**Kick-off: dancing toy robot with lights**

One of our customers, a toy brand that sells only online, wants a dancing robot for children from three up. It steps sideways to music, swings its arms, and lights up its face, chest and hands. Parents film it, so it has to look lively on a kitchen table. The customer loses money on toys that arrive broken or die in the first week, and wants both kinds of return cut.

What we need:

- 200,000 a year, at a works cost of no more than 6 dollars without cells.
- At most 225 mm tall and 175 mm wide in any pose, and at most 400 g with cells.
- 70 to 95 steps a minute, covering at least 1 m a minute on a smooth table. The arms swing at least 20 degrees each way.
- It stands by itself, switched on or off.
- It runs on 2 W, for two hours on one set of ordinary shop-bought cells. An adult changes them with a household screwdriver, and no small part may come loose while doing so.
- Children will raise the arms by hand, from hanging to straight up, and will hold a limb while it dances. Neither may damage it.
- Rough handling: 67 N pull on any limb, 0.8 N m on an arm forced past its travel, and a 30 N thumb on any lit window.
- It still works after a 1 m drop in its parcel.
- EN 71, ASTM F963 and IEC 62115 apply. Indoor use only.

The maker is a general toy factory: plastics, die casting, sewing, decorating and packing under one roof, with hand assembly lines. Metalwork, rubber, electronics, motors and standard hardware come from suppliers nearby. Tooling is written off over the first year.

Please come back with a layout, the load cases and an honest list of what still has to be tested.

## Design

**One motor for four limbs**

The brief gives me 2 W. A size 130 motor at its working point takes 0.3 A from 4.5 V, which is 1.35 W. A second one would bring the motors alone to 2.7 W, and would add cost. So one motor drives both legs and both arms, and the dance comes from the linkage.

Two hours at 2 W is 4 Wh. Three AA cells hold about 5 Wh at this drain, three AAA about half that. Three C cells would last longer but weigh about 200 g against 69 g, which takes my 300 g budget to about 430 g, over the limit. AA it is. I put them upright in the back, in a bay 44.6 mm wide and, across the contacts' slots, 55.6 mm long. In the feet, three cells don't divide between two shoes, and the supply would have to cross moving hips.

The trunk is about 73 mm wide at the hips. Two hands of 39.4 mm and a gap of 2.6 mm on each side bring the width to 157 mm. A 68 mm ball head with its crest tops out at 200 mm.

The motor gives 0.9 mN m at 9,000 rpm. For about 80 steps a minute I need roughly 110:1. Spur gears at 3:1 would take five stages, since four give only 81:1. A single-start worm on a 20-tooth wheel, then 10:30 and 24:34:44, gives exactly 110:1 and 82 rpm. The worm also resists being driven backwards, so the pose should hold when the toy is off. Its lead angle is only 5.7 degrees, so I count on 30% efficiency: 0.9 x 110 x 0.3 = 30 mN m at the crank.

**Getting sideways**

Each leg hangs on a post in the belly, the posts 15 mm apart, and swings about a fore-and-aft axis. I could give each leg its own crank, but that adds a shaft and gears. Instead both legs carry a slotted plate, one behind the other, on one 12 mm eccentric of 4 mm throw. The crank lies 19.4 mm from each hip, so each leg swings from about 6 degrees inward to 18 outward. Once a turn the feet sway, part, sway back and close.

On plain rollers that would go nowhere. So each foot's front roller has a rubber tyre and a ratchet, and both pawls let their rollers turn the same way. One foot holds while the other rolls. The legs part by 9.5 degrees each, with the hips 71 mm above the roller axles: 2 x 71 x sin 9.5° = 23 mm, less one ratchet tooth per foot (5.7 mm for the two), leaves nearly 18 mm a step. The price is that the robot only ever travels to its right.

For torque, half the weight, 1.5 N, acts 21.5 mm outside each hip when the feet are parted, which is 32 mN m. I allow 45 with friction. At the eccentric's shortest lever, 15.4 mm, both legs need 2 x 45 x 4 / 15.4 = 23 mN m at the crank. The arms add about 5. That makes 28 of the 30, too close to call on guessed friction and efficiency; both must be measured on a built gearbox before release.

A 67 N pull on a foot bends the strut where it leaves the shell. Fore and aft at the ankle the lever is about 32 mm. A section of 8.2 x 5.8 mm has 46 mm³, so the stress is 47 MPa, around the yield of ABS. A 6 x 5 mm strut would see 86 MPa and break. One shot gives hub, slotted plate, strut and the wings that hold the shoe, and that serves the price. But ABS yields when the pull comes at the sole, so the struts must be moulded in nylon with 30% glass, good for about 100 MPa even when damp. It costs more, and its wear on the acetal eccentric and the ABS hip posts has to be tested.

**Limbs that a child will hold**

A held foot must not strip a pinion. Between the middle gears a spring presses four ramped face teeth together; under overload they ride up and click. I estimate that they slip at about 40 mN m at the crank in grease and 55 dry, between the 30 of the motor's working point and its peak of 60. A resettable fuse in the motor's line covers a hard stall.

A second eccentric, in front of the gearbox, lifts and lowers a cross piece by 3.2 mm each way. Its two forks take pins 6 mm from the shoulder axes, one ahead and one behind, so the arms swing in opposite phase. That is 32 degrees each way, of which I expect play to take about 6.

Each arm grips its driven collar through an O-ring. It carries the swing, but slips when a child lifts the arm or a parcel lands on a hand. The hand lamps need power across this joint. Sliding contacts would allow endless turning, but they wear and cost more than two leads through a hollow collar. The leads mean that the arm must not go round and round, so a lug stops it at 45 degrees back and 195 forward.

**Materials and shapes**

At 200,000 a year nearly everything is injection moulded: ABS for shells, limbs (without their struts) and gearbox, with 2 mm walls on the body and about 1.5 mm on limbs and gearbox. Collars and most gears are acetal. The worm wheel and the clutch pinion are nylon, so that neither slides on its like. Shafts are steel, mostly 2 mm, in greased moulded holes, with no ball bearings. Arms, shoes and leg covers split down the middle, so the grooves and ribs inside them pull straight out of the mould.

Visor, chest panes and ears are polystyrene dyed blue. It is cheap and clear but brittle, so they sit on flanges behind the shell wall. The chest panes' outer ends are also backed by ribs 0.3 mm behind them. The hand domes take the knocks, so they are polycarbonate.

I buy the motor, a 27 mm speaker, a slide switch, O-rings, pins, screws and plugs.

**Wiring, building and opening it**

The main board sits in the head, in front of the speaker. Supply, motor and speaker each have a plug series of their own, so a swapped lead won't fit. The three lamp leads are wired alike and share one.

The legs are built first, then laid with the gears in the rear half of the gearbox. The front half closes it, and the arm eccentric and cross piece go on outside. This unit screws into the rear shell. The arms drop into half bearings, and screwed caps hold them there while the shell is open. Plugs go in, ears are laid in the seam, and the face closes the body with six screws from behind. The same six open it for repair. The door's screw has a neck that keeps it in the door.

**Check against the brief**

- Height 200 mm of the 225 allowed, highest with the feet closed: met. Width 157 mm upright; at full sway the trunk leans by about 8 degrees, and one raised arm then makes it just under 170 mm, of 175: met.
- Mass: budget 300 g, to be weighed.
- Steps: 82 a minute at the motor's rated speed; that takes 4.5 V. Alkaline cells spend most of their life near 1.2 V each, which gives 82 x 3.6 / 4.5 = 66 at best, under the 70 needed: missed. The motor must be wound for a lower voltage and the main board must hold its speed; the current then has to be worked out again. Travel: 17.6 mm x 82 = 1.4 m a minute without slip, or 1.2 at 66 steps, to be tested on real tables.
- Arm swing: about 26 degrees after play, to be tested.
- Standing on four rollers, on and off: to be tested throughout the sway.
- Power: motor, hand and chest lamps take 0.365 A, or 1.6 W. With head lamps and sound it may reach 0.5 A, which is 2.25 W and over the target. The main board must hold head lamps and sound to 2 / 4.5 - 0.365 = 0.079 A on average, which costs brightness and loudness. To be tested, with the two hours. The switch is rated at 0.5 A, so it has no margin, and the motor's starts of 1 A pass through it too. It must give way to one rated at 2 A, which may need a larger seat in the rear shell.
- Cell change: met; one cross-head screw, which stays in the door because its 2.5 mm thread can't drop through the 2.05 mm hole round its neck.
- Arms raised by hand: the range is met, 195 degrees where straight up takes 180; that the O-ring slips before anything is strained is to be tested.
- Held limb: to be tested, above all with a dry clutch.
- 67 N pull: on the legs not met in ABS, to be tested in glass-filled nylon; on the arms to be tested. The ABS strut has no reserve, and a pull at the sole, 10 mm lower, gives 61 MPa.
- 0.8 N m on an arm: about 6 MPa of shear in its lug; the shell's pocket is to be tested.
- 30 N thumb: I estimate 16 to 27 MPa in the chest panes; all windows to be tested.
- Parcel drop and the three standards: to be tested.
- Failures in the first week: not shown; gears, clutch, motor and the leads that twist in the shoulders need an endurance run.
- Cost: not costed, so the 6 dollars are open. One motor, plain bearings, ABS and one-piece struts serve it. Parts, labour and the first year's tooling must be added up before release.

The model that follows still has the ABS struts, the 0.5 A switch, the 4.5 V motor and no limit on head lamps and sound. Struts, switch and motor hold up its release; the missing limit holds up the main board's circuit.

design.py (build123d, millimetres) builds the pieces and their assembly, and ends with product, the parts list, where each made piece names the folder of its shop programs. Part 1 of 3:

FILE: design.py
"""Cool Dance Robot: one motor makes it step sideways and swing two lit hands. It faces -y; left (+x) and right are its own."""

import functools
import math

from build123d import *


# Mouldings and tapping screws
WALL = 2  # head and trunk
THIN = 1.5  # limbs, gearbox and door
DRAFT, LEAD_IN = 0.7, 0.3
SHUT_OFF = 4  # degrees that a notch's edge leans, where the mould's halves shut on each other
ROOT_R = 0.6  # inside corners of shoes, leg covers, lenses and cell bay
LINE = 0.4  # depth of a panel line
LAP = 1.2  # the seam's lip
GATE_WELL, GATE_WELL_DEPTH = (1.7, 2.9), 0.6  # radii of the groove in the ratchet roller's end that keeps the gate's stub off the thrust face
SCREW_D, PILOT_D, CLEAR_D, BOSS_D = 2.3, 1.8, 2.6, 4.8
WELL_D, TUBE_D = 4.7, 7.2  # the well that a screw head sits in, and its outside
SLEEVE_D = 7.6  # round a boss, on the lenses

# Head; outlines are the +x half in (x, z), a third number is a corner's radius
HEAD_R, HEAD_Z = 34, 165
NECK = [(22.3, 122), (22.3, 128.5), (21.3, 133), (21, 141)]  # radius, z
VISOR_HALF, VISOR_TOP, VISOR_BOTTOM, VISOR_BOW, VISOR_CORNER = 22.7, 177, 153.5, 3, 4.5
VISOR_SCREWS, VISOR_SEAT = [(0, 182.5), (0, 148)], -21.5
CREST, CREST_RISE = [(9, 183.5, 5.5), (9, 202)], 1.1
STRIPE, STRIPE_RISE = [(12.3, 189, 1), (17, 187.8, 1), (17, 200), (12.3, 200)], 0.5
BROW = [(16.5, 179.6), (20, 182), (23.2, 180.4), (26, 178.5), (28.7, 175.5), (31, 172)]
CHIN = [(0, 143), (12, 144), (21, 147), (29.5, 154.5)]
MOUTH = [(150, 25.5, 3), (145.8, 14, 1.4)]  # z, length, height
JAW, JAW_HALF = [(19.5, 136.2), (22.4, 136.9), (24.6, 140.2), (23.5, 142), (19.5, 142)], 17  # radius, z
HEAD_DOT, NECK_DOT = (14.3, 184), (4.8, 133)
DIAMOND, DIAMOND_DEPTH = 2.1, 0.2  # the diffusing pattern behind the visor and the chest panes, from corner to corner
EAR_R, EAR_OUT, EAR_DROOP = 11.3, 37.7, 5
FIN_SPAN, FIN_W, FIN_T = 36, 4, 1.3  # degrees to each side, width, thickness
KEY_W, KEY_REACH = 2.6, 13  # the ear's key in the seam

# Trunk: z, half width, depth ahead, depth behind, fullness (2 is an ellipse)
TRUNK = [(39.5, 4, 8, 3, 2.2), (40.5, 9, 14, 7, 2.2), (43, 15.5, 19, 11.5, 2.2), (47.5, 22.5, 23, 16.5, 2.4), (53.5, 28.7, 25.7, 20, 2.6),
         (60, 33, 27.3, 22.5, 2.8), (67, 35, 28.1, 24, 3), (75, 35.2, 28.3, 24.5, 3), (82, 33.6, 28.2, 24.5, 3), (88, 31.7, 27.7, 24.5, 3),
         (94, 31, 27.3, 24.5, 3), (100, 32, 27.5, 24.5, 3), (106, 34.4, 28, 24.5, 3), (113, 35.8, 28.2, 24.5, 3), (120, 35.8, 27.5, 24, 3),
         (125, 34.3, 25.8, 22.8, 3), (128.3, 30, 23.4, 19.5, 2.8), (130.2, 23, 19, 15, 2.5), (131, 16, 14, 11, 2.2)]
CHEST = [(2.1, 127, 2.5), (25, 127.8, 8), (31.5, 117, 9), (22, 106.5, 20), (10, 102, 10), (2.1, 102.6, 5.5)]
CHEST_EDGE_R = 0.3  # round the windows, whose top edges would else run out to nothing
CHEST_FLANGE, CHEST_OPEN = [(7, 96, 4), (22.5, 103, 10), (30.5, 112, 2), (25, 122.8)], 123.4
CHEST_BRIM = [(5, -23.7), (14, -22.6, 20), (22, -19.4, 8), (33, -20.4)]  # x, y where the panes' top edges end, under the windows' edges
CHEST_SCREWS, CHEST_SEAT = [(0, 118), (0, 100)], -20.5
CHEST_LAND, BACKING_W, BACKING_T, BACKING_GAP = -17.4, 3, 1.6, 0.3  # y of a flat behind each pane's outer end, and the shoulder cap's rib that backs it
RIB_LINE = [(0, 95.3), (10, 96), (20, 98.5), (26, 102)]
BELLY_LINE = [(0, 74.4), (6.2, 75.3), (12, 78.2), (16.4, 82.5), (20, 87.5), (23.3, 93), (27, 98)]
BELT_TOP = [(0, 69.5), (5.8, 71.6), (12, 76), (21, 81.2), (30, 84)]
BELT_BOTTOM = [(0, 67.2), (5.9, 69.3), (12.5, 73.9), (21.3, 79.1), (30, 81.9)]
HIP_PAD, HIP_PAD_RISE = [(31.3, 82.5, 2.5), (31.3, 60, 3), (40, 63), (40, 84)], 1.4
BUTTON_AT, BUTTON_TURN = (23.6, -24.8, 67.5), (8, 25)  # degrees down and outward
BUTTON = [(0, -1.5), (8, -1.5), (6, 0.7), (4.9, 0.8), (3.6, 2.1), (0, 2.3)]
GUARD = [(0, 62.8), (4, 63.5), (8, 66), (12, 59), (9.7, 56.8), (13.7, 51.5), (9, 46.5)]
GUARD_PLATE = [(0, 61.8), (3.7, 62.4), (7, 64), (4.3, 46, 1.5)]
GUARD_SLITS = [(57.5, 7), (52.5, 5.5)]  # z, length
SHELL_SCREWS = [(17, 185, 18.5), (13, 134.5, 14), (29, 73, 18)]  # x, z, depth of the front boss's hole plus 1.5
LEG_SLOT = (11, 59.1)  # x of its inner end and z of its outer end

# Cell bay for three IEC LR6 (AA) cells, door and switch
CELL_D, CELL_L, CELL_PITCH, CELL_Y = 14.3, 50.3, 14.7, 17.1
BAY_W, BAY_L, BAY_Z, BAY_FLOOR, BAY_WALL = 44.6, 55.6, 92.2, 9.6, 1.6
BACK_Y = 26
DOOR_Y = BACK_Y - THIN
BACK_PAD = [(12.8, 51.5, 3), (12.8, 60.8, 1), (26.2, 60.8, 4), (26.2, 123.8, 4), (6.2, 123.8, 1), (6.2, 131.6, 5.5)]
DOOR_SCREW_Z, DOOR_SEAT, TAB_X, TAB_W, TAB_L = 125.6, 19.5, 6, 6, 2.2
DOOR_SCREW_D, DOOR_SCREW_L, DOOR_NECK_D, DOOR_NECK_L = 2.5, 8, 1.8, 5  # M2.5, necked
DOOR_FLOOR, DOOR_WEB, KEEP_D = 23.8, 1.2, 2.05  # under its head: a web whose hole clears the neck, but not the thread
INSERT_D, INSERT_L = 3.5, 4
CONTACT_T, CONTACT_W, CONTACT_H = 0.4, 12, 13.5
LUG_W, LUG_L, LUG_EYE = 3, 6, 1.2
LUG_X, EYE_Y = (CONTACT_W - LUG_W) / 2, LUG_W / 2 - LUG_L
CLINCH_L, CLINCH_R = 2.5, 0.3  # a tab, as wide as the lug, that is bent over behind the bay's floor
DIMPLE_D, DIMPLE_H = 2.2, 0.6  # meets a cell's nub, or centres a spring
CELL_SPRING_D, CELL_SPRING_WIRE = 4.5, 0.45
CELL_SPRING_L = BAY_L - CELL_L - 2 * CONTACT_T - DIMPLE_H
SWITCH_Z, SWITCH_Y, SWITCH_HOLES, SWITCH_THROW = 56.3, 18.3, 15, 3
SWITCH_SCREW_D, SWITCH_PILOT_D = 2, 1.55
BAY_BOTTOM, BAY_TOP = BAY_Z - BAY_L / 2, BAY_Z + BAY_L / 2

# Boards and speaker
BOARD_T, BOARD_CORNER, LEAD_HOLE, BOARD_HOLE = 1, 1, 0.8, 2.7
MAIN_W, MAIN_H, MAIN_Y, MAIN_HOLES = 42, 29, 15, [(-17, 10.5), (17, -10.5)]
# Each kind of load has a JST series of its own; only the three lamp leads, which are wired alike, share one.
SOCKETS = {"right hand": (-16.5, -10.5, "PH"), "chest": (7.5, -10.5, "PH"), "left hand": (16.5, -4, "PH"),
           "supply": (-8.75, -10.8, "XH"), "motor": (-0.25, -10.5, "EH"), "speaker": (16.5, 10, "ZH")}
SOCKET_PINS = {"PH": (2, 0.8), "XH": (2.5, 1), "EH": (2.5, 1), "ZH": (1.5, 0.7)}  # pitch, hole in the board
SOCKET_BODY = {"PH": (5.9, 4.5, 6, 0.55), "XH": (7.4, 5.75, 7, 0.5), "EH": (7.5, 3.8, 6, 0.3), "ZH": (4.5, 3.5, 4.5, 0.45)}  # width, depth, height, its middle beside the pins
PLUG_TOP = {"PH": 8, "XH": 9.8, "EH": 8.1, "ZH": 5.6}
EYE_LAMP_X, EAR_LAMP_X, LAMP_Y, LAMP_PITCH = 11, 17, 3, 2.54
CHEST_W, CHEST_H, CHEST_Z, CHEST_PADS = 25, 25, 109, [(10.5, 9.5), (6.8, 9.5)]
HAND_D, HAND_FLATS, HAND_SEAT, HAND_PADS = 23, 21.4, 4.1, [(5, -1.85), (5, 1.85)]
SPEAKER_D, SPEAKER_RIM, SPEAKER_Y, SPEAKER_SCREW_X = 27, 2.5, 24.8, 16.3
SOUND_HOLE_D, SOUND_RINGS = 1.7, [(0, 1), (4.3, 6), (8.6, 12)]

# Gear train, module 0.5, 110:1
MODULE, BACKLASH, SHIFT = 0.5, 0.07, 0.3
CLOSER = 0.1  # spur gears stand this much closer than their pitch circles, since their bearings' play lets them part under load
WHEEL_TEETH, PINION_TEETH, CLUTCH_TEETH, SLIDER_TEETH, IDLER_TEETH, CRANK_TEETH = 20, 10, 30, 24, 34, 44
WORM_D, WORM_L, WORM_Z = 5, 8.5, 92.5
SHAFT_D, PRESS_D, RUN_D = 2, 1.97, 2.2
BOX_Y, BOX_HALF = -1.5, 9  # the gearbox's parting and half its depth
BOX_IN = 7.65  # half the room between its walls: a size 130 motor across its flats
MOTOR_Z, MOTOR_D, MOTOR_FLATS, MOTOR_L, MOTOR_BOSS_D = 103, 20.1, 15.1, 25, 6.15
HIP_X, HIP_Z, POST_D = 7.5, 76, 5  # the idler runs on the left hip's post
CRANK_AWAY = MODULE * (CRANK_TEETH + IDLER_TEETH) / 2 - CLOSER
CRANK_Z = HIP_Z - math.sqrt(CRANK_AWAY ** 2 - HIP_X ** 2)
CLUTCH_Z = HIP_Z + math.sqrt((MODULE * (IDLER_TEETH + SLIDER_TEETH) / 2 - CLOSER) ** 2 - HIP_X ** 2)
WHEEL_X = (WORM_D + MODULE * WHEEL_TEETH) / 2
WHEEL_Z = CLUTCH_Z + math.sqrt((MODULE * (PINION_TEETH + CLUTCH_TEETH) / 2 - CLOSER) ** 2 - WHEEL_X ** 2)
THRUST_D, THRUST_H, CLUTCH_HUB_D = 3.8, 0.5, 7.2  # the boss that the clutch gear's hub runs against, inside its gate's stub
HUB_END, WHEEL_BACK, WHEEL_END, WHEEL_SHAFT_L = BOX_IN - THRUST_H - 0.2, 1.5, 6.4, 16
DOG_FACE, DOG_R, DOG_H, DOG_RAMP, DOGS = 4, 3.5, 0.6, 30, 4  # the slip clutch; sizes along the gear shafts count forward from the parting
SPRING_SEAT, COLLAR_FACE, COLLAR_D, COLLAR_T = -1.5, -6.7, 4.5, 0.8
CLUTCH_SPRING_D, CLUTCH_WIRE, CLUTCH_SHAFT_D, CLUTCH_GEAR_T = 4.5, 0.5, 3, 2.2
THROW, ECCENTRIC_D = 3.2, 12  # for the arms
LEG_THROW, LEG_ECCENTRIC_D = 4, 12
CRANK_SHAFT_L, CRANK_HUB_D, CRANK_KEY = 22.5, 5, 1.5
BOX = [(6, 44.7, 5), (13.5, 52, 6), (18.6, 71, 8), (18.6, 81, 4), (15.3, 86, 2), (15.3, 101.5, 2.5), (11.7, 104.5, 1), (11.7, 129.6, 1.4)]
BOX_EDGE_R = 1.2
BOX_SCREWS = [(-HIP_X, HIP_Z), (HIP_X, HIP_Z), (-9, 97)]
MOUNTS, MOUNT_T = [(x * s, z) for x, z in ((16.5, 105), (20, 88)) for s in (1, -1)], 1.7
GUIDES, GUIDE_D = [(0, 74.5), (0, 121)], 5
CROSS_Y, CROSS_T, CHANNEL_X, CHANNEL_W, FORK_HALF, FORK_FLARE = -11.2, 3, 17.2, 5.4, 4, 1.1
FORK_LEAN = 3  # degrees; the mould shuts along the forks' open sides
GUIDE_TOP = CROSS_Y - CROSS_T - 0.2

# Arms; z counts from the shoulder axis
SHOULDER_Z, SHOULDER_X, CRADLE_X = 116, 36.5, 32.4
JOURNAL_D, SPIGOT_D, BORE_D, SLIT_W, PLAY = 10, 6, 4, 1.1, 0.2
SADDLE_X, SADDLE_T = 26.5, 2  # the collar's inner bearing, a rib of the rear shell with a cap on it
CAP_W, CAP_SPAN, CAP_EAR, REGISTER_HALF, REGISTER_H = 4.6, 7.9, 3.2, 6.1, 1
CAP_X = SADDLE_X + CAP_W / 2
FLANGE_R, FLANGE_X, GRIP_R, GRIP_X = 6.5, (25, SADDLE_X - 0.1), 6.3, (38.1, 39.3)  # the collar's flanges, in the trunk and in the arm
LEAD_WAY = (24, 1.5, 7.6)  # where a notch in the rear shell holds the hand's leads, clear of the cross piece
LEVER, LEVER_PIN_D = 6, 3
RING_X, RING_CORD, RING_SQUEEZE = 40.3, 1.5, 0.25  # O-ring 6 x 1.5
LIFT = (-45, 195)
STOP_R, STOP_X, STOP_ARC = 8, 34.4, (240, 300)  # the arm's lug, half on each half, which runs in a pocket of the shells; degrees from +y toward +z
SHOULDER_DISC = [(0, 36.6), (9.2, 36.7), (9.2, 39.9), (8.4, 41), (6.3, 41.2), (5.6, 41.7), (5.3, 42.6), (5.3, 50), (0, 50)]  # radius, x
BALL_X, BALL_R = 51.8, 7.2
UPPER_ARM, UPPER_LEAN = [(4.8, 1), (6.2, 6), (6.5, 8), (7.3, 8.9), (7.7, 11.5), (7.5, 14), (6.5, 16.3), (6.5, 19.5)], 17  # radius, way down
WRIST_AT, WRIST_LEAN = (58.8, 0, -49), 4.5
FOREARM = [(0, -0.4), (19.2, 0), (19.7, 0.5), (19.7, 2.7), (18.3, 4.3), (13.4, 5.3), (13.4, 6), (15.2, 8.4), (15.2, 9.4), (9.8, 28), (9.2, 28.3), (8.9, 33), (8.4, 33.5), (0, 33.8)]
ELBOW_GUARD, GUARD_SIDE = [(0, 29), (9.55, 29), (9.1, 36.2), (8.4, 36.9), (0, 37.1)], [(4.5, 28), (3.5, 33.5), (5.8, 38), (12, 38), (12, 28)]  # on the cuff's outer side
BARS, BAR_W, BAR_H = [12.5, 16, 19.5, 23], 8.5, 1.9
WRIST_SCREW, ARM_SEAT, LEAD_GRIP = (-5, 13.5), 1.3, (-1, 1.4, 29)
DOME_R, DOME_SINK, LIP_R, LIP_T, LIP_SEAT = 17.1, 0.5, 18.4, 1.1, 1.2
LIP_FLAT = LIP_R - 0.6  # leaves room for the gate's stub in the arm's groove
FACETS = [(0, 1, 0), (18, 6, 0), (35, 12, 0.5), (52, 16, 0), (68, 18, 0.5), (83, 18, 0)]  # degrees from the tip, count, stagger
RIGHT_ARM_AHEAD = 12

# Legs; x counts outward from the middle of a foot
FOOT_X, LEG_Y, STRUT_W, STRUT_T, HUB_T = 22.5, -1, 8.2, 5.8, 5
STRUT_TOP_T, STRUT_TAPER, WING_T = 4.3, (60, 67), 3  # it thins between these heights, to pass the idler; its wings in shoe and cover
STRUT_LEAN, STRUT_BEND = 7, 20  # degrees, and the z where the lean starts
SHOE = [(0, 18, 18, 32, 32.3, 3.5), (6, 17.9, 17.9, 31.9, 31.3, 3.5), (11.5, 17.6, 17.6, 31.3, 28.6, 3.4), (16.5, 16.8, 16.8, 29.6, 24.7, 3.3), (21, 14.7, 14.7, 26.2, 20, 3.2),
        (24.2, 11.2, 11.2, 21.6, 16, 3), (26, 6.4, 6.4, 16.3, 12, 2.8), (26.6, 3, 3, 12.8, 9, 2.6)]  # z, inward, outward, ahead, behind, fullness
SHOE_Y, SOLE_Z, DECK_Z = -2, 2.6, 13
RELIEF_X, RELIEF = 10, 11  # from there inward the underside rises by so many degrees, as far as the foot tilts
TOE_BACK = [(-6, DECK_Z), (-13.5, 30)]  # y, z; the leg cover hides it
TOE_CAP = [(-36, 12.7), (-6, 22.5)]  # the line round it
SHOE_SCREWS = [(-25.5, 10.5, 12), (9, 9.3, 14)]  # y, z, depth of the boss's hole
LEDGES, LEDGE_Z, FOOT_W, FOOT_Z = (-29.5, 26.3), SOLE_Z + 1, 15, 6.5  # what holds the sole plate, and the strut's foot
COVER = [(5, 20.4, 20.6, 36, 29.5, 3.2), (12, 20.2, 20.5, 33, 27.3, 3.2), (20, 19.2, 19.3, 26.5, 22.6, 3.1), (28, 16.8, 16.4, 18.5, 17, 3),
         (36, 13.2, 13.2, 12.5, 12.3, 2.8), (47, 8, 8.8, 7.5, 7, 2.6)]  # z, inward, outward, ahead, behind, fullness
COVER_Y, COVER_HEM, COVER_TOP, COVER_SLANT = 2, 7.2, 38.5, 27
COVER_FRONT = [(-5, COVER_HEM), (-11.5, 12.5), (-19.5, 36)]  # y, z
LIP_W, LIP_RISE, SHIN_LINE = 3, 0.6, [(-9, 29.5), (-2, 45)]  # the bead round the toe; a line on the outer side, y, z
ARCH = [(18.1, 13), (17.2, 17.5), (14.3, 22.5), (8, 26.1), (0, 27)]
ANKLE_AT, ANKLE_DISC = (4, 18), [(0, 13), (12, 13), (8.4, 21.7), (5.8, 22.2), (5.2, 23), (0, 23.4)]
COVER_SCREWS, SHELF_Z = [(-8, 26.5, 11), (12, 20, 14)], 28  # y, z, depth of the boss's hole
VENTS, VENT_Y = [14, 18.5], 5
ROLLER_D, ROLLER_W, ROLLER_IN, ROLLER_Y, TYRE_W, TYRE_BORE = 10, 6.4, 5, (-15, 20.8), 4, 6.5
AXLE_L, RATCHET_R, RATCHET_DEPTH, RATCHET_TEETH, PAWL_OFF = 10, 4.2, 0.7, 11, 8
HUB_D, PAWL_HUB_D, KEEPER_Z = 6.9, 3.8, 10.7  # under the stretched tyre; the pawl's hub, and the rib over it
AXLE_Z = ROLLER_D / 2
CHEEK_Z = AXLE_Z + SHAFT_D / 2


# Sketches and plain solids that the pieces are built from

def front(y=0):
    return Plane.XZ.offset(-y)


def level(z=0):
    return Plane.XY.offset(z)


def both(half):
    """A whole outline from its +x half."""
    return [*half, *((-p[0], *p[1:]) for p in reversed(half) if p[0])]


def flipped(points):
    return [(-p[0], *p[1:]) for p in reversed(points)]


def figure(*outlines):
    """Polygons, with a radius at each corner that names one."""
    faces = []
    for points in outlines:
        with BuildSketch() as one:
            Polygon(*(p[:2] for p in points), align=None)
            for x, y, radius in (p for p in points if len(p) > 2):
                fillet(one.vertices().sort_by_distance((x, y, 0))[0], radius)
        faces.append(one.sketch)
    with BuildSketch() as sketch:
        add(faces)
    return sketch.sketch


def oblong(x0, x1, y0, y1, radius=0):
    return figure([(x, y, radius) if radius else (x, y) for x, y in ((x0, y0), (x1, y0), (x1, y1), (x0, y1))])


def slots(rows, x=0):
    """Round-ended slots: height of the middle, length, width."""
    with BuildSketch() as sketch:
        for y, length, width in rows:
            with Locations((x, y)):
                SlotOverall(length, width)
    return sketch.sketch


def grown(shape, by):
    with BuildSketch() as sketch:
        add([Face(face.outer_wire().offset_2d(by)) for face in shape.faces()])
    return sketch.sketch


def band(lower, upper):
    """The strip between two smooth, symmetric curves."""
    lower, upper = [flipped(half)[:-1] + half for half in (lower, upper)]
    with BuildSketch() as sketch:
        with BuildLine():
            Spline(*lower)
            Line(lower[-1], upper[-1])
            Spline(*upper)
            Line(upper[0], lower[0])
        make_face()
    return sketch.sketch


def wrapped(*circles):
    """The outline drawn tight round circles (x, y, radius) that are listed anticlockwise."""
    pairs = list(zip(circles, circles[1:] + circles[:1]))
    normals = [math.degrees(math.atan2(b[1] - a[1], b[0] - a[0]) - math.acos((a[2] - b[2]) / math.dist(a[:2], b[:2]))) for a, b in pairs]
    on = lambda circle, degrees: Vector(circle[:2]) + Vector(polar(circle[2], degrees))
    with BuildSketch() as sketch:
        with BuildLine():
            for (a, b), start, end in zip(pairs, normals, normals[1:] + normals[:1]):
                Line(on(a, start), on(b, start))
                ThreePointArc(on(b, start), on(b, start + (end - start) % 360 / 2), on(b, end))
        make_face()
    return sketch.sketch


def raised(points, by=0.8):
    return [(x, z + by) for x, z in points]


def prism(sketch, plane, length, taper=0):
    """A sketch drawn out from its plane, narrowing by the taper."""
    solids = []
    for face in sketch.faces():
        with BuildPart() as part:
            extrude(face, amount=length, dir=(0, 0, 1))
            if taper:
                draft([side for side in part.faces() if abs(side.normal_at().Z) < 0.5], Plane.XY, taper * math.copysign(1, length))
        solids += part.solids()
    return Location(plane) * (Compound(solids) if len(solids) > 1 else solids[0])


def turned(profile, plane=Plane.XY):
    """A (radius, height) profile revolved about the plane's normal."""
    with BuildPart() as part:
        with BuildSketch(Plane(plane.origin, plane.x_dir, -plane.y_dir)):
            Polygon(*profile, align=None)
        revolve(axis=Axis(plane.origin, plane.z_dir))
    return part.part


def peg(d, root, tip, draft=0):
    """A pin that is d across at its tip and thickens toward its root."""
    way = Vector(tip) - Vector(root)
    plane = Plane(root, z_dir=way)
    plane = Plane(root, plane.x_dir * 0.8 + plane.y_dir * 0.6, way)
    if draft:
        return Solid.make_cone(d / 2 + way.length * math.tan(math.radians(draft)), d / 2, way.length, plane)
    return Solid.make_cylinder(d / 2, way.length, plane)


def pegs(d, places, root, tip, draft=0):
    """Such pins along y, at (x, z)."""
    return [peg(d, (x, root, z), (x, tip, z), draft) for x, z, *_ in places]


def lead_in(d, mouth, way):
    """The chamfer at the mouth of a bore that runs that way."""
    return peg(d - 0.1, Vector(mouth) - Vector(way) * 0.05, Vector(mouth) + Vector(way) * (LEAD_IN + 0.05), 45)


def pilot(mouth, floor, d=PILOT_D):
    """The hole that a tapping screw cuts its thread in, narrowing by half a degree."""
    way = Vector(floor) - Vector(mouth)
    return peg(d + 0.05 - 2 * way.length * math.tan(math.radians(0.5)), Vector(mouth) - way.normalized() * 0.5, floor, 0.5)


def pilots(places, mouth, floor, d=PILOT_D):
    """Such holes along y, at (x, z)."""
    return [pilot((x, mouth, z), (x, floor, z), d) for x, z, *_ in places]


def brick(x0, x1, y0, y1, z0, z1):
    return Solid.make_box(abs(x1 - x0), abs(y1 - y0), abs(z1 - z0), Plane((min(x0, x1), min(y0, y1), min(z0, z1))))


def sector(radius, start, end, x0, x1, z=0):
    """Part of a cylinder along x, between two angles from +y toward +z."""
    return Solid.make_cylinder(radius, abs(x1 - x0), Plane((min(x0, x1), 0, z), (0, *polar(1, start)), (1, 0, 0)), end - start)


def shared(solid, *others, less=()):
    """What of a solid lies within each of the others, less some more."""
    with BuildPart() as part:
        add(solid)
        for other in others:
            add(other, mode=Mode.INTERSECT)
        if less:
            add(list(less), mode=Mode.SUBTRACT)
    return part.part


def creases(shape, inside=False):
    """A solid's sharp outside edges, or its sharp inside corners."""
    solid, faces, found = shape.solid(), {}, ShapeList()
    for face in solid.faces():
        for edge in face.edges():
            faces.setdefault(edge, []).append(face)
    for edge, pair in faces.items():
        a, b = (face.normal_at(edge @ 0.5) for face in (pair[0], pair[-1]))
        if a.get_angle(b) > 20 and solid.is_inside(edge @ 0.5 + (a - b).normalized() * 0.05) == inside:
            found.append(edge)
    return found


def lying_on(solid, edges):
    return edges.filter_by(lambda edge: solid.shell().distance_to(edge @ 0.5) < 0.01)


def squircle(left, right, ahead, behind, fullness, middle=0, z=0, side=-1):
    """A level section between an ellipse and an oblong, with its seam away from the side x * side > 0."""
    points, first = [], 11 + 8 * side
    for step in range(first, first + 32):
        c, s = math.cos(math.pi * step / 16), math.sin(math.pi * step / 16)
        r = (abs(c) ** fullness + abs(s) ** fullness) ** (-1 / fullness)
        points.append((r * c * (right if c > 0 else left), middle + r * s * (behind if s > 0 else ahead), z))
    return Wire([Edge.make_spline(points, periodic=True, parameters=list(range(33)))])


def flowing(rows, grow=0, middle=0, side=-1):
    """A smooth solid through level sections (z, to -x, to +x, ahead, behind, fullness), grown square to its surface."""
    sections = []
    for k, (z, *sizes, fullness) in enumerate(rows):
        below, above = rows[max(k - 1, 0)], rows[min(k + 1, len(rows) - 1)]
        leans = [math.atan2(below[i] - above[i], above[0] - below[0]) for i in range(1, 5)]
        rise = grow * math.sin(sum(leans) / 4)
        sections.append(squircle(*(size + (grow - rise * math.sin(lean)) / math.cos(lean) for size, lean in zip(sizes, leans)), fullness, middle, z + rise, side))
    return Solid.make_loft(sections)


def polar(radius, degrees):
    return radius * math.cos(math.radians(degrees)), radius * math.sin(math.radians(degrees))


# Head and trunk

@functools.cache
def trunk(grow=0):
    return flowing([(z, half, half, ahead, behind, n) for z, half, ahead, behind, n in TRUNK], grow)


def helmet(grow=0, side=-1):
    return Solid.make_sphere(HEAD_R + grow, Plane((0, 0, HEAD_Z), (0, -side, 0), (1, 0, 0)))


def neck(grow=0):
    return turned([(0, NECK[0][1]), *((r + grow, z) for r, z in NECK), (0, NECK[-1][1])], Plane((0, 0, 0), (0.8, 0.6, 0), (0, 0, 1)))


@functools.cache
def body(grow, side):
    with BuildPart() as part:
        add([trunk(grow), neck(grow), helmet(grow, side)])
    return part.part


def seam(grow, y0, y1):
    """The body's outline at the seam, drawn out along y."""
    return Solid.extrude(Pos(0, y0, 0) * (body(grow, -1) & Face.make_rect(400, 600, Plane.XZ)).faces()[0], (0, y1 - y0, 0))


def ahead(sketch, y=-10):
    return prism(sketch, front(y), 30)


def ear_plane(side):
    out, down = polar(1, EAR_DROOP)
    return Plane((0, 0, HEAD_Z), (-down, 0, -side * out), (side * out, 0, -down))


def seam_openings(grow=0):
    """Where ears, shoulder collars, the arms' lugs and the struts pass between the shells."""
    ears = [ear_plane(s) * shape for s in (1, -1) for shape in (peg(2 * (EAR_R + 0.15 + grow), (0, 0, 27), (0, 0, 36)),
            brick(-KEY_REACH - 0.15 - grow, KEY_REACH + 0.15 + grow, -KEY_W / 2 - 0.1 - grow, KEY_W / 2 + 0.1 + grow, 27.5, 35))]
    collars = [peg(JOURNAL_D + PLAY + 2 * grow, (s * 30, 0, SHOULDER_Z), (s * 39, 0, SHOULDER_Z)) for s in (1, -1)]
    floor = STOP_X - 0.4 - grow
    between = prism(figure(both([(floor + 0.12, -9), (floor, 0), (floor + 0.12, 9)])), level(SHOULDER_Z - 9), 18)
    stops = [shared(sector(STOP_R + 0.25 + grow, STOP_ARC[0] - LIFT[1] - 10 * grow, STOP_ARC[1] - LIFT[0] + 10 * grow, s * 33, s * 38.5, SHOULDER_Z), less=[between]) for s in (1, -1)]
    legs = [prism(oblong(s * (LEG_SLOT[0] - grow), s * 35, 37.5, LEG_SLOT[1] + grow), front(), side * (STRUT_T / 2 + 0.3 + grow) - LEG_Y, SHUT_OFF) for s in (1, -1) for side in (1, -1)]
    return ears + collars + stops + legs


def shell_screws():
    return [(s * x, z, depth) for x, z, depth in SHELL_SCREWS for s in (1, -1)]


def half_body(side):
    """The solid half on the side y * side > 0, with crest, hip pads and shoulder bosses."""
    with BuildPart() as part:
        add(body(0, side))
        add(shared(helmet(CREST_RISE, side), prism(figure(both(CREST)), front(-side), -side * 34, 2)))
        add(shared(trunk(HIP_PAD_RISE), prism(figure(HIP_PAD, flipped(HIP_PAD)), front(-side), -side * 30, 1)))
        add([turned([(0, 29), (9.6, 29), (9.6, SHOULDER_X - 0.05), (0, SHOULDER_X + 0.05)], Plane((0, 0, SHOULDER_Z), (0, -side, 0), (s, 0, 0))) for s in (1, -1)])
        split(bisect_by=Plane.XZ, keep=Keep.TOP if side < 0 else Keep.BOTTOM)
    return part.part


def cradles(side):
    """Ribs that thicken the side walls where the shoulder collars run."""
    return [prism(oblong(s * (CRADLE_X - 0.15), s * 40, SHOULDER_Z - 9.5, SHOULDER_Z + 9.5), front(side * 20), side * 20, 0.5) for s in (1, -1)]


CAP_SCREWS = [(s * CAP_X, SHOULDER_Z + k * CAP_SPAN) for s in (1, -1) for k in (1, -1)]


def saddle(side):
    """The rear half of a collar's inner bearing, with a step that locates its cap, and the notched rib for the hand's leads."""
    x, y, z = side * LEAD_WAY[0], LEAD_WAY[1], SHOULDER_Z + LEAD_WAY[2]
    with BuildPart() as part:
        add(prism(oblong(side * SADDLE_X, side * (SADDLE_X + SADDLE_T), SHOULDER_Z - CAP_SPAN, SHOULDER_Z + CAP_SPAN), front(), -22, -0.5))
        add(prism(oblong(x - side * 1.9, side * CAP_X, z - 0.6, z + 0.6), front(), -22, -0.5))
        add([peg(JOURNAL_D + PLAY, (side * 25, 0, SHOULDER_Z), (side * 30, 0, SHOULDER_Z)), prism(lead_notch(x, y), level(z - 2), 4)], mode=Mode.SUBTRACT)
        add(pegs(BOSS_D - 0.4, [place for place in CAP_SCREWS if place[0] * side > 0], 22, 0, 0.5))
        add(prism(oblong(side * (CAP_X - 1.5), side * 35, z - 0.2, z + 6), front(), -22, -0.5))  # joins the upper boss to the wall
        add(brick(side * 26, side * 32, -1, REGISTER_H + 0.1, SHOULDER_Z - REGISTER_HALF - 0.05, SHOULDER_Z + REGISTER_HALF + 0.05), mode=Mode.SUBTRACT)
    return part.part


def lead_notch(x, y):
    """A flared notch, open toward -y, that two leads are pushed into one after the other; y lies between them."""
    return figure([(x + dx, dy) for dx, dy in both([(1.3, -0.3), (0.55, 0.6), (0.5, y + 1.2)])])


def diamonds(surface, outline):
    """A lens's diffusing pattern: a pyramid sunk into its inner face at each point of a diagonal grid within the outline."""
    pit = Solid.make_loft([Wire.make_polygon([(*polar(DIAMOND / 2 - 0.05, 90 * k), -0.05) for k in range(4)]), Vertex(0, 0, DIAMOND_DEPTH)], ruled=True)
    box, pits = outline.bounding_box(), []
    for row in range(round(2 * box.min.Y / DIAMOND), round(2 * box.max.Y / DIAMOND)):
        for column in range(round(2 * box.min.X / DIAMOND), round(2 * box.max.X / DIAMOND) + 1):
            x, z = column * DIAMOND / 2, row * DIAMOND / 2
            if (row + column) % 2 and any(face.is_inside((x, z, 0)) for face in outline.faces()):
                at, way = min(surface.find_intersection_points(Axis((x, 0, z), (0, 1, 0))), key=lambda hit: hit[0].Y)
                pits.append(Plane(at, way.cross(Vector(0, 0, 1)), way) * pit)
    return pits


def visor_outline(grow=0):
    with BuildSketch() as sketch:
        with BuildLine():
            for z, bow in ((VISOR_TOP, -VISOR_BOW), (VISOR_BOTTOM, VISOR_BOW)):
                ThreePointArc((-VISOR_HALF, z + bow), (0, z), (VISOR_HALF, z + bow))
            for x in (-VISOR_HALF, VISOR_HALF):
                Line((x, VISOR_TOP - VISOR_BOW), (x, VISOR_BOTTOM + VISOR_BOW))
        make_face()
        fillet(sketch.vertices(), VISOR_CORNER)
    return grown(sketch.sketch, grow) if grow else sketch.sketch


def chest_outline(grow=0):
    windows = figure(CHEST, flipped(CHEST))
    return grown(windows, grow) if grow else windows


def chest_windows(grow=0):
    return prism(chest_outline(grow), front(-12), 20, 0.6)


def flanged(panes, gap, radius):
    """The chest panes on their flange, which lies so far behind the shell's wall, with their roots rounded."""
    back = trunk(-WALL - gap)
    with BuildPart() as part:
        add([panes, shared(back, prism(figure(both(CHEST_FLANGE)), front(-14), 20, DRAFT))])
        fillet(lying_on(back, creases(part.part, inside=True)), radius)
    return part.part


def button_plane(side):
    down, out = map(math.radians, BUTTON_TURN)
    return Plane((side * BUTTON_AT[0], *BUTTON_AT[1:]), z_dir=(side * math.sin(out) * math.cos(down), -math.cos(out) * math.cos(down), -math.sin(down)))


@functools.cache
def make_front_shell():
    with BuildPart() as room:
        add(body(-WALL, -1))
        add(pegs(BOSS_D, shell_screws(), -30, 0, 0.5) + cradles(-1), mode=Mode.SUBTRACT)
        add(pegs(BOSS_D, VISOR_SCREWS, -33, VISOR_SEAT, 0.5), mode=Mode.SUBTRACT)
    with BuildPart() as part:
        add(half_body(-1))
        add(shared(helmet(STRIPE_RISE), prism(figure(STRIPE, flipped(STRIPE)), front(), 30, 0.5)))
        add(shared(turned(JAW), prism(oblong(-JAW_HALF, JAW_HALF, 130, 145), front(-5), 25, 5)))
        add(shared(trunk(0.6), ahead(band(BELT_BOTTOM, BELT_TOP))))
        add(shared(trunk(0.9), ahead(figure(both(GUARD)))))
        add(shared(trunk(1.6), ahead(figure(both(GUARD_PLATE))), less=[shared(ahead(slots([(z, length, 1) for z, length in GUARD_SLITS])), less=[trunk(1.2)])]))
        add([turned(BUTTON, button_plane(s)) for s in (1, -1)])
        brow = flipped(BROW) + BROW
        lines = [figure(brow + raised(brow)[::-1]), band(CHIN, raised(CHIN)), slots(MOUTH)]
        floors = [Pos(0, LINE, 0) * helmet()] * 2 + [helmet(-2 * LINE)]  # brow and chin lines grow shallow toward the seam, and so leave no thin lip
        add([shared(ahead(line, -5), less=[floor]) for line, floor in zip(lines, floors)], mode=Mode.SUBTRACT)
        add([shared(ahead(band(line, raised(line, by))), less=[trunk(-LINE)]) for line, by in ((RIB_LINE, 0.8), (BELLY_LINE, 1.1))], mode=Mode.SUBTRACT)
        dot = Vector(HEAD_DOT[0], -math.sqrt(HEAD_R ** 2 - HEAD_DOT[0] ** 2 - (HEAD_DOT[1] - HEAD_Z) ** 2), HEAD_DOT[1] - HEAD_Z) * (1 - 2.3 / HEAD_R)
        with Locations(*((s * dot.X, dot.Y, HEAD_Z + dot.Z) for s in (1, -1))):
            Sphere(3, rotation=(0, 0, 90))
        with Locations(*((s * NECK_DOT[0], -22.3, NECK_DOT[1] + 0.5) for s in (1, -1))):
            Sphere(2.1, rotation=(0, 90, 0), mode=Mode.SUBTRACT)
        add(room.part, mode=Mode.SUBTRACT)
        add(shared(seam(-WALL / 2 + 0.05, 1, -LAP - 0.1), less=pegs(BOSS_D + 2, shell_screws(), -5, 5) + [brick(-40, 40, -5, 5, SHOULDER_Z - 9.7, SHOULDER_Z + 9.7)]), mode=Mode.SUBTRACT)
        add(ahead(visor_outline()), mode=Mode.SUBTRACT)
        fillet(lying_on(helmet(-WALL), part.edges(Select.LAST)), ROOT_R)
        add(chest_windows(), mode=Mode.SUBTRACT)
        fillet(lying_on(trunk(), part.edges(Select.LAST)), CHEST_EDGE_R)
        add(flanged(chest_windows(-0.04), 0.1, ROOT_R + 0.2), mode=Mode.SUBTRACT)  # room for the panes' roots
        add([shared(boss, trunk(-WALL / 2), less=[chest_windows(0.02)]) for boss in pegs(BOSS_D, CHEST_SCREWS, -30, CHEST_SEAT, 0.5)])
        add(seam_openings(), mode=Mode.SUBTRACT)
        add([pilot((x, 0, z), (x, 1.5 - depth, z)) for x, z, depth in shell_screws()], mode=Mode.SUBTRACT)
        add(pilots(VISOR_SCREWS, VISOR_SEAT, VISOR_SEAT - 5.6) + pilots(CHEST_SCREWS, CHEST_SEAT, CHEST_SEAT - 5.6), mode=Mode.SUBTRACT)
    return part.part


def door_outline(grow=0):
    half, long, lug = BAY_W / 2 + BAY_WALL + grow, BAY_L / 2 + BAY_WALL + grow, TUBE_D / 2 + 0.2 + grow
    return figure(both([(half, BAY_Z - long, 1.5), (half, BAY_Z + long, 1.5), (lug, BAY_Z + long), (lug, DOOR_SCREW_Z + lug, lug - 0.1)]))


def bay_outline(grow=0):
    return oblong(-BAY_W / 2 - grow, BAY_W / 2 + grow, BAY_BOTTOM - grow, BAY_TOP + grow, 1)


def switch_room(grow=0):
    return prism(oblong(-11 - grow, 11 + grow, SWITCH_Z - 3.3 - grow, BAY_BOTTOM, 1.5), front(12), 12 - DOOR_Y - 0.1 - grow, DRAFT)


def contact_places():
    """Each contact's middle, width and end of the bay (1 the top)."""
    return [(end * x, width, end) for end in (1, -1) for x, width in ((-CELL_PITCH / 2, CONTACT_W + CELL_PITCH), (CELL_PITCH, CONTACT_W))]


def bay_pocket():
    """The cells' room, with a T-slot for each contact and two ribs that cradle the cells."""
    with BuildPart() as part:
        add(prism(oblong(-BAY_W / 2 - 0.15, BAY_W / 2 + 0.15, BAY_BOTTOM + 1.35, BAY_TOP - 1.35, 1), front(BACK_Y), BACK_Y - BAY_FLOOR, 0.5))
        fillet(part.faces().sort_by(Axis.Y)[0].edges(), ROOT_R)
        for x, width, end in contact_places():
            wall = BAY_Z + end * BAY_L / 2
            for half, depth in ((width / 2, CONTACT_T + 0.1), (width / 2 - 1, 2)):
                add(prism(oblong(x - half, x + half, *sorted((wall, wall - end * depth))), front(BAY_FLOOR), BAY_FLOOR - BACK_Y, -0.5))
        troughs = [peg(CELL_D + 0.2, (k * CELL_PITCH, CELL_Y + 0.1, BAY_BOTTOM), (k * CELL_PITCH, CELL_Y + 0.1, BAY_TOP)) for k in (-1, 0, 1)]
        add([shared(prism(oblong(-25, 25, z - 0.75, z + 0.75), front(BAY_FLOOR), -3, 1), less=troughs) for z in (BAY_Z - 14, BAY_Z + 14)], mode=Mode.SUBTRACT)
    return part.part


def lug_notches():
    """Where the contacts' tabs and lugs pass the corner of the bay; each tab lies flush in a recess behind the floor."""
    notches = []
    for end in (1, -1):
        z, half = BAY_Z + end * BAY_L / 2, LUG_W / 2 + 0.2
        tabs = [k * CELL_PITCH for k in (-1, 0, 1)]
        notches += [brick(x - half, x + half, 5, BAY_FLOOR + 0.3, z - end * (CONTACT_T + CLINCH_R), z + end * (BAY_WALL + 0.6)) for x in (*tabs, end * (CELL_PITCH + LUG_X))]
        notches += [brick(x - half, x + half, 5, BAY_FLOOR - BAY_WALL + CONTACT_T, z - end * (CLINCH_L + 1.2), z) for x in tabs]
    return notches


def main_screws():
    return [(x, HEAD_Z + z) for x, z in MAIN_HOLES]


SPEAKER_SCREWS = [(s * SPEAKER_SCREW_X, HEAD_Z) for s in (1, -1)]
SWITCH_SCREWS = [(s * SWITCH_HOLES / 2, SWITCH_Z) for s in (1, -1)]
SPEAKER_BACK = SPEAKER_Y - SPEAKER_RIM


@functools.cache
def make_rear_shell():
    with BuildPart() as room:
        bay = prism(bay_outline(BAY_WALL + 0.2), front(BACK_Y), BACK_Y - BAY_FLOOR + BAY_WALL, 0.5)
        add(body(-WALL, 1))
        add(bay, mode=Mode.SUBTRACT)
        fillet(lying_on(trunk(-WALL), room.edges(Select.LAST)), ROOT_R)
        add(shared(switch_room(), less=[bay]))
        add(pegs(TUBE_D, shell_screws(), 30, 0, 0.5) + cradles(1) + [saddle(1), saddle(-1)], mode=Mode.SUBTRACT)
        add(pegs(BOSS_D, MOUNTS, BAY_FLOOR, BOX_Y + MOUNT_T, DRAFT) + pegs(BOSS_D, main_screws(), 33, MAIN_Y, DRAFT) + pegs(BOSS_D, SWITCH_SCREWS, BACK_Y, SWITCH_Y, DRAFT), mode=Mode.SUBTRACT)
        add(pegs(TUBE_D + 3, [(0, DOOR_SCREW_Z)], BACK_Y, DOOR_SEAT - 1.4, DRAFT) + pegs(2 * INSERT_D + 1, [(0, DOOR_SCREW_Z)], BACK_Y, DOOR_SEAT - INSERT_L - 2.2, DRAFT), mode=Mode.SUBTRACT)
        seat = [(SPEAKER_D / 2 - 1, 34), (SPEAKER_D / 2 - 1.2, SPEAKER_Y), (SPEAKER_D / 2 + 0.1, SPEAKER_Y), (SPEAKER_D / 2 + 0.15, SPEAKER_BACK + 0.5), (SPEAKER_D / 2 + 1.2, SPEAKER_BACK + 0.5), (SPEAKER_D / 2 + 1.4, 34)]
        add([turned(seat, Plane((0, 0, HEAD_Z), (0, 0, 1), (0, 1, 0)))] + pegs(BOSS_D - 0.2, SPEAKER_SCREWS, 33, SPEAKER_BACK, DRAFT), mode=Mode.SUBTRACT)
    with BuildPart() as part:
        add(half_body(1))
        add(prism(figure(both(BACK_PAD)), front(12), 12 - BACK_Y, 1.5))
        add(shared(seam(-WALL / 2 - 0.02, 0, -LAP), less=[brick(-40, 40, -5, 5, SHOULDER_Z - 9.9, SHOULDER_Z + 9.9)]))
        add(room.part, mode=Mode.SUBTRACT)
        add(seam_openings(), mode=Mode.SUBTRACT)
        add(bay_pocket(), mode=Mode.SUBTRACT)
        add([prism(door_outline(0.15), front(DOOR_Y), -3)] + pegs(TUBE_D + 0.5, [(0, DOOR_SCREW_Z)], BACK_Y, DOOR_SEAT, 0.5), mode=Mode.SUBTRACT)
        add([brick(s * TAB_X - TAB_W / 2 - 0.2, s * TAB_X + TAB_W / 2 + 0.2, DOOR_Y - 2.2, DOOR_Y + 0.1, BAY_BOTTOM - BAY_WALL - 0.5, BAY_BOTTOM + 2) for s in (1, -1)], mode=Mode.SUBTRACT)
        add(lug_notches(), mode=Mode.SUBTRACT)
        add(pegs(WELL_D, shell_screws(), 32, WALL, 0.5) + pegs(CLEAR_D, shell_screws(), 5, -2), mode=Mode.SUBTRACT)
        add(pilots(MOUNTS, BOX_Y + MOUNT_T, BAY_FLOOR - BAY_WALL) + pilots(main_screws(), MAIN_Y, 24) + pilots(SWITCH_SCREWS, SWITCH_Y, DOOR_Y, SWITCH_PILOT_D)
            + pilots(SPEAKER_SCREWS, SPEAKER_BACK, SPEAKER_BACK + 5.6) + pilots(CAP_SCREWS, 0, 11), mode=Mode.SUBTRACT)
        add([*pegs(INSERT_D, [(0, DOOR_SCREW_Z)], DOOR_SEAT + 1, DOOR_SEAT - INSERT_L - 1), lead_in(INSERT_D, (0, DOOR_SEAT, DOOR_SCREW_Z), (0, -1, 0))], mode=Mode.SUBTRACT)
        with BuildSketch(front(28)):
            for radius, count in SOUND_RINGS:
                with Locations((0, HEAD_Z)), PolarLocations(radius, count):
                    Circle(SOUND_HOLE_D / 2)
        extrude(amount=-8, mode=Mode.SUBTRACT)
        add(prism(oblong(-SWITCH_THROW / 2 - 1.8, SWITCH_THROW / 2 + 1.8, SWITCH_Z - 1.8, SWITCH_Z + 1.8, 0.5), front(20), -8), mode=Mode.SUBTRACT)
    return part.part


@functools.cache
def make_visor():
    with BuildPart() as part:
        add(shared(helmet(-0.3), ahead(visor_outline(-0.1))))
        add(shared(helmet(-WALL - 0.02), ahead(grown(visor_outline(), 2))))
        fillet(lying_on(helmet(-WALL - 0.02), creases(part.part, inside=True)), ROOT_R)
        add([shared(helmet(-WALL - 0.02), sleeve) for sleeve in pegs(SLEEVE_D, VISOR_SCREWS, -34, VISOR_SEAT, DRAFT)])
        add(shared(helmet(-WALL - 1.3), less=pegs(SLEEVE_D, VISOR_SCREWS, -34, VISOR_SEAT, DRAFT)), mode=Mode.SUBTRACT)
        add(shared(helmet(-WALL), ahead(visor_outline(-1.5))), mode=Mode.SUBTRACT)
        fillet(lying_on(helmet(-WALL), creases(part.part, inside=True)), ROOT_R)
        add(diamonds(helmet(-WALL), visor_outline(-2.7)), mode=Mode.SUBTRACT)
        add(pegs(BOSS_D + 0.15, VISOR_SCREWS, -34, VISOR_SEAT + 1, 0.5), mode=Mode.SUBTRACT)
    return part.part


def chest_hollow(grow=0):
    with BuildSketch() as sketch:
        add(chest_outline(-1.5 + grow))
        add(oblong(-33, 33, CHEST_OPEN - grow / 2, 129))
    return prism(sketch.sketch, front(-14), 20, DRAFT)


def chest_brim():
    """What is cut from behind the panes' top edges, so that they end blunt."""
    return prism(figure(both([*CHEST_BRIM, (33, -5)])), level(CHEST_OPEN + 2 * ROOT_R), 6)


def chest_lands(grow=0):
    """What is cut from the rim behind each pane's outer end, so that it meets the shoulder cap's rib with a flat."""
    half = BACKING_W / 2 + 0.5 + grow
    return [prism(oblong(s * CAP_X - half, s * CAP_X + half, SHOULDER_Z - half, SHOULDER_Z + half), front(CHEST_LAND - grow), -4, -SHUT_OFF) for s in (1, -1)]


@functools.cache
def make_chest_lens():  # both panes on one hidden bridge
    panes = prism(chest_outline(-0.05), front(-14), 20, DRAFT)
    with BuildPart() as part:
        add(flanged(shared(trunk(0.5), panes), 0.04, ROOT_R))
        add(trunk(-WALL - 1.3), mode=Mode.SUBTRACT)
        add(shared(trunk(-1.2), chest_hollow()), mode=Mode.SUBTRACT)
        fillet(lying_on(trunk(-1.2), creases(part.part, inside=True)), ROOT_R)
        add([chest_brim(), *chest_lands()], mode=Mode.SUBTRACT)
        add([shared(sleeve, trunk(-WALL - 0.4)) for sleeve in pegs(SLEEVE_D - 0.4, CHEST_SCREWS, -30, CHEST_SEAT, DRAFT)])
        add([shared(hole, less=[panes]) for hole in pegs(BOSS_D + 0.15, CHEST_SCREWS, -30, CHEST_SEAT + 1, 0.5)], mode=Mode.SUBTRACT)
        add(diamonds(trunk(-1.2), chest_outline(-2.8)), mode=Mode.SUBTRACT)
    return part.part

@functools.cache
def make_ear():
    """Built about the middle of the head, its axis along z and its fins along x."""
    inside = HEAD_R - WALL - 0.05
    rim = math.sqrt((inside - 1.2) ** 2 - (EAR_R - 1.3) ** 2)
    with BuildPart() as part:
        with BuildSketch(Plane.XZ):
            with BuildLine():
                Polyline((0, EAR_OUT - THIN), (7.3, EAR_OUT - 2.3), (7.8, 34.2), (9.2, 33.6), (EAR_R - 1.35, 32.4), (EAR_R - 1.25, rim), (EAR_R, rim - 0.5), (EAR_R - 0.05, 33.2), (10.2, 34.9), (8.9, 35.4), (8.3, EAR_OUT - 0.9))
                TangentArc((0, EAR_OUT), (8.3, EAR_OUT - 0.9), tangent=(1, 0))
                Line((0, EAR_OUT), (0, EAR_OUT - THIN))
            make_face()
        revolve(axis=Axis.Z)
        ring = turned([(EAR_R - 0.5, 20), (EAR_R + 1.9, 20), (EAR_R + 1.9, 40), (EAR_R - 0.5, 40)])
        add(shared(Solid.make_sphere(inside), ring, less=[Solid.make_sphere(inside - 1.2), brick(-20, 20, -FIN_W / 2 - 0.4, FIN_W / 2 + 0.4, 0, 40)]))
        tip = polar(HEAD_R + FIN_T, 90 - FIN_SPAN)[0]
        bow = turned([(HEAD_R + 0.05, -3), (HEAD_R + FIN_T, -3), (HEAD_R + FIN_T, 3), (HEAD_R + 0.05, 3)], Plane((0, 0, 0), (0, 0, -1), (0, 1, 0)))
        for s in (1, -1):
            plan = figure([(s * (EAR_R - 1), -FIN_W / 2), (s * tip, -1.4, 1.1), (s * tip, 1.4, 1.1), (s * (EAR_R - 1), FIN_W / 2)])
            add(shared(bow, prism(plan, level(20), 20)))
            add(shared(brick(s * (EAR_R - 0.6), s * KEY_REACH, -KEY_W / 2, KEY_W / 2, 30, 40), Solid.make_sphere(HEAD_R + 0.5)))
    return part.part


@functools.cache
def make_door():
    edge, screw = BAY_BOTTOM - BAY_WALL, [(0, DOOR_SCREW_Z)]
    with BuildPart() as part:
        add(prism(door_outline(-0.05), front(DOOR_Y), -THIN, 2))
        add([brick(s * TAB_X - TAB_W / 2, s * TAB_X + TAB_W / 2, DOOR_Y - 1.3, DOOR_Y, edge - TAB_L, BAY_BOTTOM + 1) for s in (1, -1)])
        add(pegs(TUBE_D - 0.2, screw, DOOR_Y, DOOR_SEAT, 1))
        # The screw is driven through the web once. Undone, it stays there by its neck, and its thread lies in the room beneath.
        add(pegs(WELL_D, screw, BACK_Y, DOOR_FLOOR, 1) + pegs(KEEP_D, screw, BACK_Y, DOOR_SEAT) + pegs(DOOR_SCREW_D + 0.3, screw, DOOR_SEAT, DOOR_FLOOR - DOOR_WEB, 1), mode=Mode.SUBTRACT)
        add(prism(slots([(BAY_TOP - z, 16, 1.2) for z in (5, 8, 11)]), front(BACK_Y), LINE), mode=Mode.SUBTRACT)
    return part.part


BRIDGE_DIMPLES, END_DIMPLES = [[(x, CELL_Y - BAY_FLOOR) for x in places] for places in ((-CELL_PITCH / 2, CELL_PITCH / 2), (0,))]
CLINCH_ROOT = BAY_WALL - CONTACT_T - CLINCH_R
CLINCH_FLAT = CLINCH_ROOT + math.pi / 2 * (CLINCH_R + CONTACT_T / 2) + CLINCH_L


def contact_outline(dimples, tab=CLINCH_FLAT):
    """A contact in the flat, with a tab under each dimple. An end contact also has a solder lug, which stands well clear of the bay's floor."""
    half, w = CONTACT_W / 2 + dimples[-1][0], LUG_W / 2
    corner = [(-half, -LUG_L, 1), (LUG_W - half, -LUG_L, 1), (LUG_W - half, 0, 0.3)] if len(dimples) == 1 else [(-half, 0, 1)]
    tabs = [point for x, _ in dimples for point in ((x - w, 0, 0.2), (x - w, -tab), (x + w, -tab), (x + w, 0, 0.2))]
    return [*corner, *tabs, (half, 0, 1), (half, CONTACT_H, 1), (-half, CONTACT_H, 1)]


def contact_eyes(dimples):
    return [(-LUG_X, EYE_Y)] if len(dimples) == 1 else []


def contact(dimples, clinched=True):
    """As it sits in the bay, its tabs bent over; or as it is stamped."""
    with BuildPart() as part:
        with BuildSketch():
            add(figure(contact_outline(dimples, CLINCH_ROOT if clinched else CLINCH_FLAT)))
            for eye in contact_eyes(dimples):
                with Locations(eye):
                    Circle(LUG_EYE / 2, mode=Mode.SUBTRACT)
        extrude(amount=CONTACT_T)
        for base, mode in ((CONTACT_T, Mode.ADD), (0, Mode.SUBTRACT)):
            add([peg(DIMPLE_D, (x, y, base), (x, y, base + DIMPLE_H), 45) for x, y in dimples], mode=mode)
        if clinched:
            bend = CONTACT_T + CLINCH_R
            with BuildSketch(*(Plane.YZ.offset(x) for x, _ in dimples)):
                with Locations((-CLINCH_ROOT, bend)):
                    Circle(bend)
                    Circle(CLINCH_R, mode=Mode.SUBTRACT)
                    Rectangle(bend, bend, align=Align.MAX, mode=Mode.INTERSECT)
                add(oblong(-BAY_WALL, CONTACT_T - BAY_WALL, bend, bend + CLINCH_L))
            extrude(amount=LUG_W / 2, both=True)
    return part.part


def make_bridge_contact():
    return contact(BRIDGE_DIMPLES)


def make_end_contact():
    return contact(END_DIMPLES)


def coil(outer, wire, length):
    with BuildPart() as part:
        with BuildSketch():
            Circle(outer / 2)
            Circle(outer / 2 - wire, mode=Mode.SUBTRACT)
        extrude(amount=length)
    return part.part


def make_cell_spring():
    return coil(CELL_SPRING_D, CELL_SPRING_WIRE, CELL_SPRING_L)


# Arms

def wrist_plane():
    lean = math.radians(WRIST_LEAN)
    return Plane(WRIST_AT, (math.cos(lean), 0, math.sin(lean)), (-math.sin(lean), 0, math.cos(lean)))


def round_arm(profile, plane, side):
    """A turned part of the arm, with its seam away from the half that is kept."""
    return turned(profile, Plane(plane.origin, (0, -side, 0), plane.z_dir))


def upper_plane():
    lean = math.radians(UPPER_LEAN)
    return Plane((BALL_X, 0, 0), z_dir=(math.sin(lean), 0, -math.cos(lean)))


def ball(radius, side):
    return Solid.make_sphere(radius, Plane((BALL_X, 0, 0), (0, -side, 0), upper_plane().z_dir))


def arm_room(side):
    """Inside the arm: journal, room for the collar's flange, O-ring groove, cable way, and grooves for board and dome."""
    journal, spigot, ring = (JOURNAL_D + PLAY) / 2, (SPIGOT_D + PLAY) / 2, SPIGOT_D / 2 + RING_CORD - RING_SQUEEZE
    socket = [(0, 33), (journal, 33), (journal, GRIP_X[0] - 0.08), (GRIP_R + 0.2, GRIP_X[0] - 0.05), (GRIP_R + 0.2, GRIP_X[1] + 0.05), (ring, GRIP_X[1] + 0.08),
              (ring, RING_X + 0.9), (spigot, RING_X + 0.95), (spigot, 49), (0, 49)]
    mouth, groove, slot, ledge = DOME_R + 0.5, LIP_R + 0.15, HAND_D / 2 + 0.1, HAND_D / 2 - 1
    forearm = [(0, -2), (mouth, -1.7), (mouth, LIP_SEAT - 0.1), (groove, LIP_SEAT - 0.05), (groove, LIP_SEAT + LIP_T + 0.05), (ledge, 2.9), (ledge, HAND_SEAT - 0.08), (slot, HAND_SEAT - 0.05),
               (slot, HAND_SEAT + BOARD_T + 0.05), (ledge, HAND_SEAT + BOARD_T + 0.08), (ledge, 6.4), (11.8, 6.5), (13.7, 9), (8.2, 27.5), (7.4, 31.8), (0, 32.1)]
    with BuildPart() as part:
        add([round_arm(socket, Plane.YZ, side), ball(BALL_R - THIN, side), round_arm(forearm, wrist_plane(), side),
             round_arm([(0, 0.5), *((r - THIN, h) for r, h in UPPER_ARM), (0, 20)], upper_plane(), side)])
    return part.part


def arm_screws():
    wrist = wrist_plane().from_local_coords((WRIST_SCREW[0], 0, WRIST_SCREW[1]))
    return [(BALL_X, 0, 5.3), (wrist.X, wrist.Z, 9.5)]


@functools.cache
def arm_half(side):
    """The left arm's front (-1) or rear (1) half."""
    with BuildPart() as room:
        add(arm_room(side))
        add(pegs(TUBE_D - 0.2 if side > 0 else BOSS_D - 0.2, arm_screws(), side * 14, 0, DRAFT), mode=Mode.SUBTRACT)
        keys = [brick(s * (HAND_FLATS / 2 + 0.05), s * 14, -8, 8, HAND_SEAT - 0.5, HAND_SEAT + BOARD_T + 0.5) for s in (1, -1)]
        x, y, h = LEAD_GRIP  # a rib across the elbow: the hand's two leads are pushed into its notch in the rear half, and their tie bears on it
        grip = shared(prism(oblong(-10, 10, h - 0.6, h + 0.6), front(side * 10), side * 10, 0.5), less=[prism(lead_notch(x, y), level(h - 1), 2)] if side > 0 else [])
        add([wrist_plane() * shape for shape in (*keys, grip)], mode=Mode.SUBTRACT)
    with BuildPart() as part:
        add([round_arm(SHOULDER_DISC, Plane.YZ, side), ball(BALL_R, side), round_arm(FOREARM, wrist_plane(), side),
             round_arm([(0, 1), *UPPER_ARM, (0, UPPER_ARM[-1][1])], upper_plane(), side)])
        add(shared(round_arm(ELBOW_GUARD, wrist_plane(), side), wrist_plane() * prism(figure(GUARD_SIDE), front(-side), -side * 11, 1)))
        add(sector(STOP_R, *STOP_ARC, STOP_X, SHOULDER_X + 0.7))  # at either stop the half that strikes is pressed against the other
        split(bisect_by=Plane.XZ, keep=Keep.TOP if side < 0 else Keep.BOTTOM)
        floor = round_arm([(0, 9.4), (15.2 - LINE, 9.4), (9.8 - LINE, 28), (0, 28)], wrist_plane(), side)
        add(shared(wrist_plane() * prism(slots([(z, BAR_W, BAR_H) for z in BARS]), front(side * 5), -side * 15), less=[floor]), mode=Mode.SUBTRACT)
        add(room.part, mode=Mode.SUBTRACT)
        if side < 0:
            add([pilot((x, 0, z), (x, -depth, z)) for x, z, depth in arm_screws()], mode=Mode.SUBTRACT)
        else:
            add(pegs(WELL_D, arm_screws(), 16, ARM_SEAT, 0.5) + pegs(CLEAR_D, arm_screws(), 3, -1), mode=Mode.SUBTRACT)
    return part.part


def other_hand(shape):
    with BuildPart() as part:
        add(shape)
        mirror(about=Plane.YZ, mode=Mode.REPLACE)
    return part.part


def make_left_arm_front():
    return arm_half(-1)


def make_left_arm_rear():
    return arm_half(1)


def make_right_arm_front():
    return other_hand(arm_half(-1))


def make_right_arm_rear():
    return other_hand(arm_half(1))


@functools.cache
def make_dome():
    top = LIP_SEAT + LIP_T
    with BuildPart() as part:
        add(peg(2 * DOME_R + 0.7, (0, 0, top), (0, 0, -DOME_R - 1), 0))
        for tilt, count, stagger in FACETS:
            for k in range(count):
                way = Vector(*polar(math.sin(math.radians(tilt)), 360 * (k + stagger) / count), -math.cos(math.radians(tilt)))
                split(bisect_by=Plane(Vector(0, 0, DOME_SINK) + way * DOME_R, z_dir=way), keep=Keep.BOTTOM)
        add(shared(peg(2 * LIP_R, (0, 0, top), (0, 0, LIP_SEAT)), less=[brick(LIP_FLAT, 20, -20, 20, 0, 5)]))
        with Locations((0, 0, DOME_SINK)):
            Sphere(DOME_R - 1.3, arc_size2=0, align=None, mode=Mode.SUBTRACT)
        add(peg(2 * (DOME_R - 1.3), (0, 0, top), (0, 0, DOME_SINK), 1), mode=Mode.SUBTRACT)
    return part.part


def collar_bore(past):
    """The leads' way through the collar, flared where they turn up, and the slit that they are laid in by."""
    start, r = FLANGE_X[0], BORE_D / 2
    with BuildPart() as part:
        add(turned([(0, start - past), (r + 1.4, start - past), (r + 1.4, start - 0.1), (r + 0.2, start + 3.5), (r, 45), (0, 45)], Plane((0, 0, 0), (0, 1, 0), (1, 0, 0))))
        add(prism(oblong(0, FLANGE_R + 0.5, -SLIT_W / 2, SLIT_W / 2), Plane.YZ.offset(45), start - past - 45, -0.5))
    return part.part
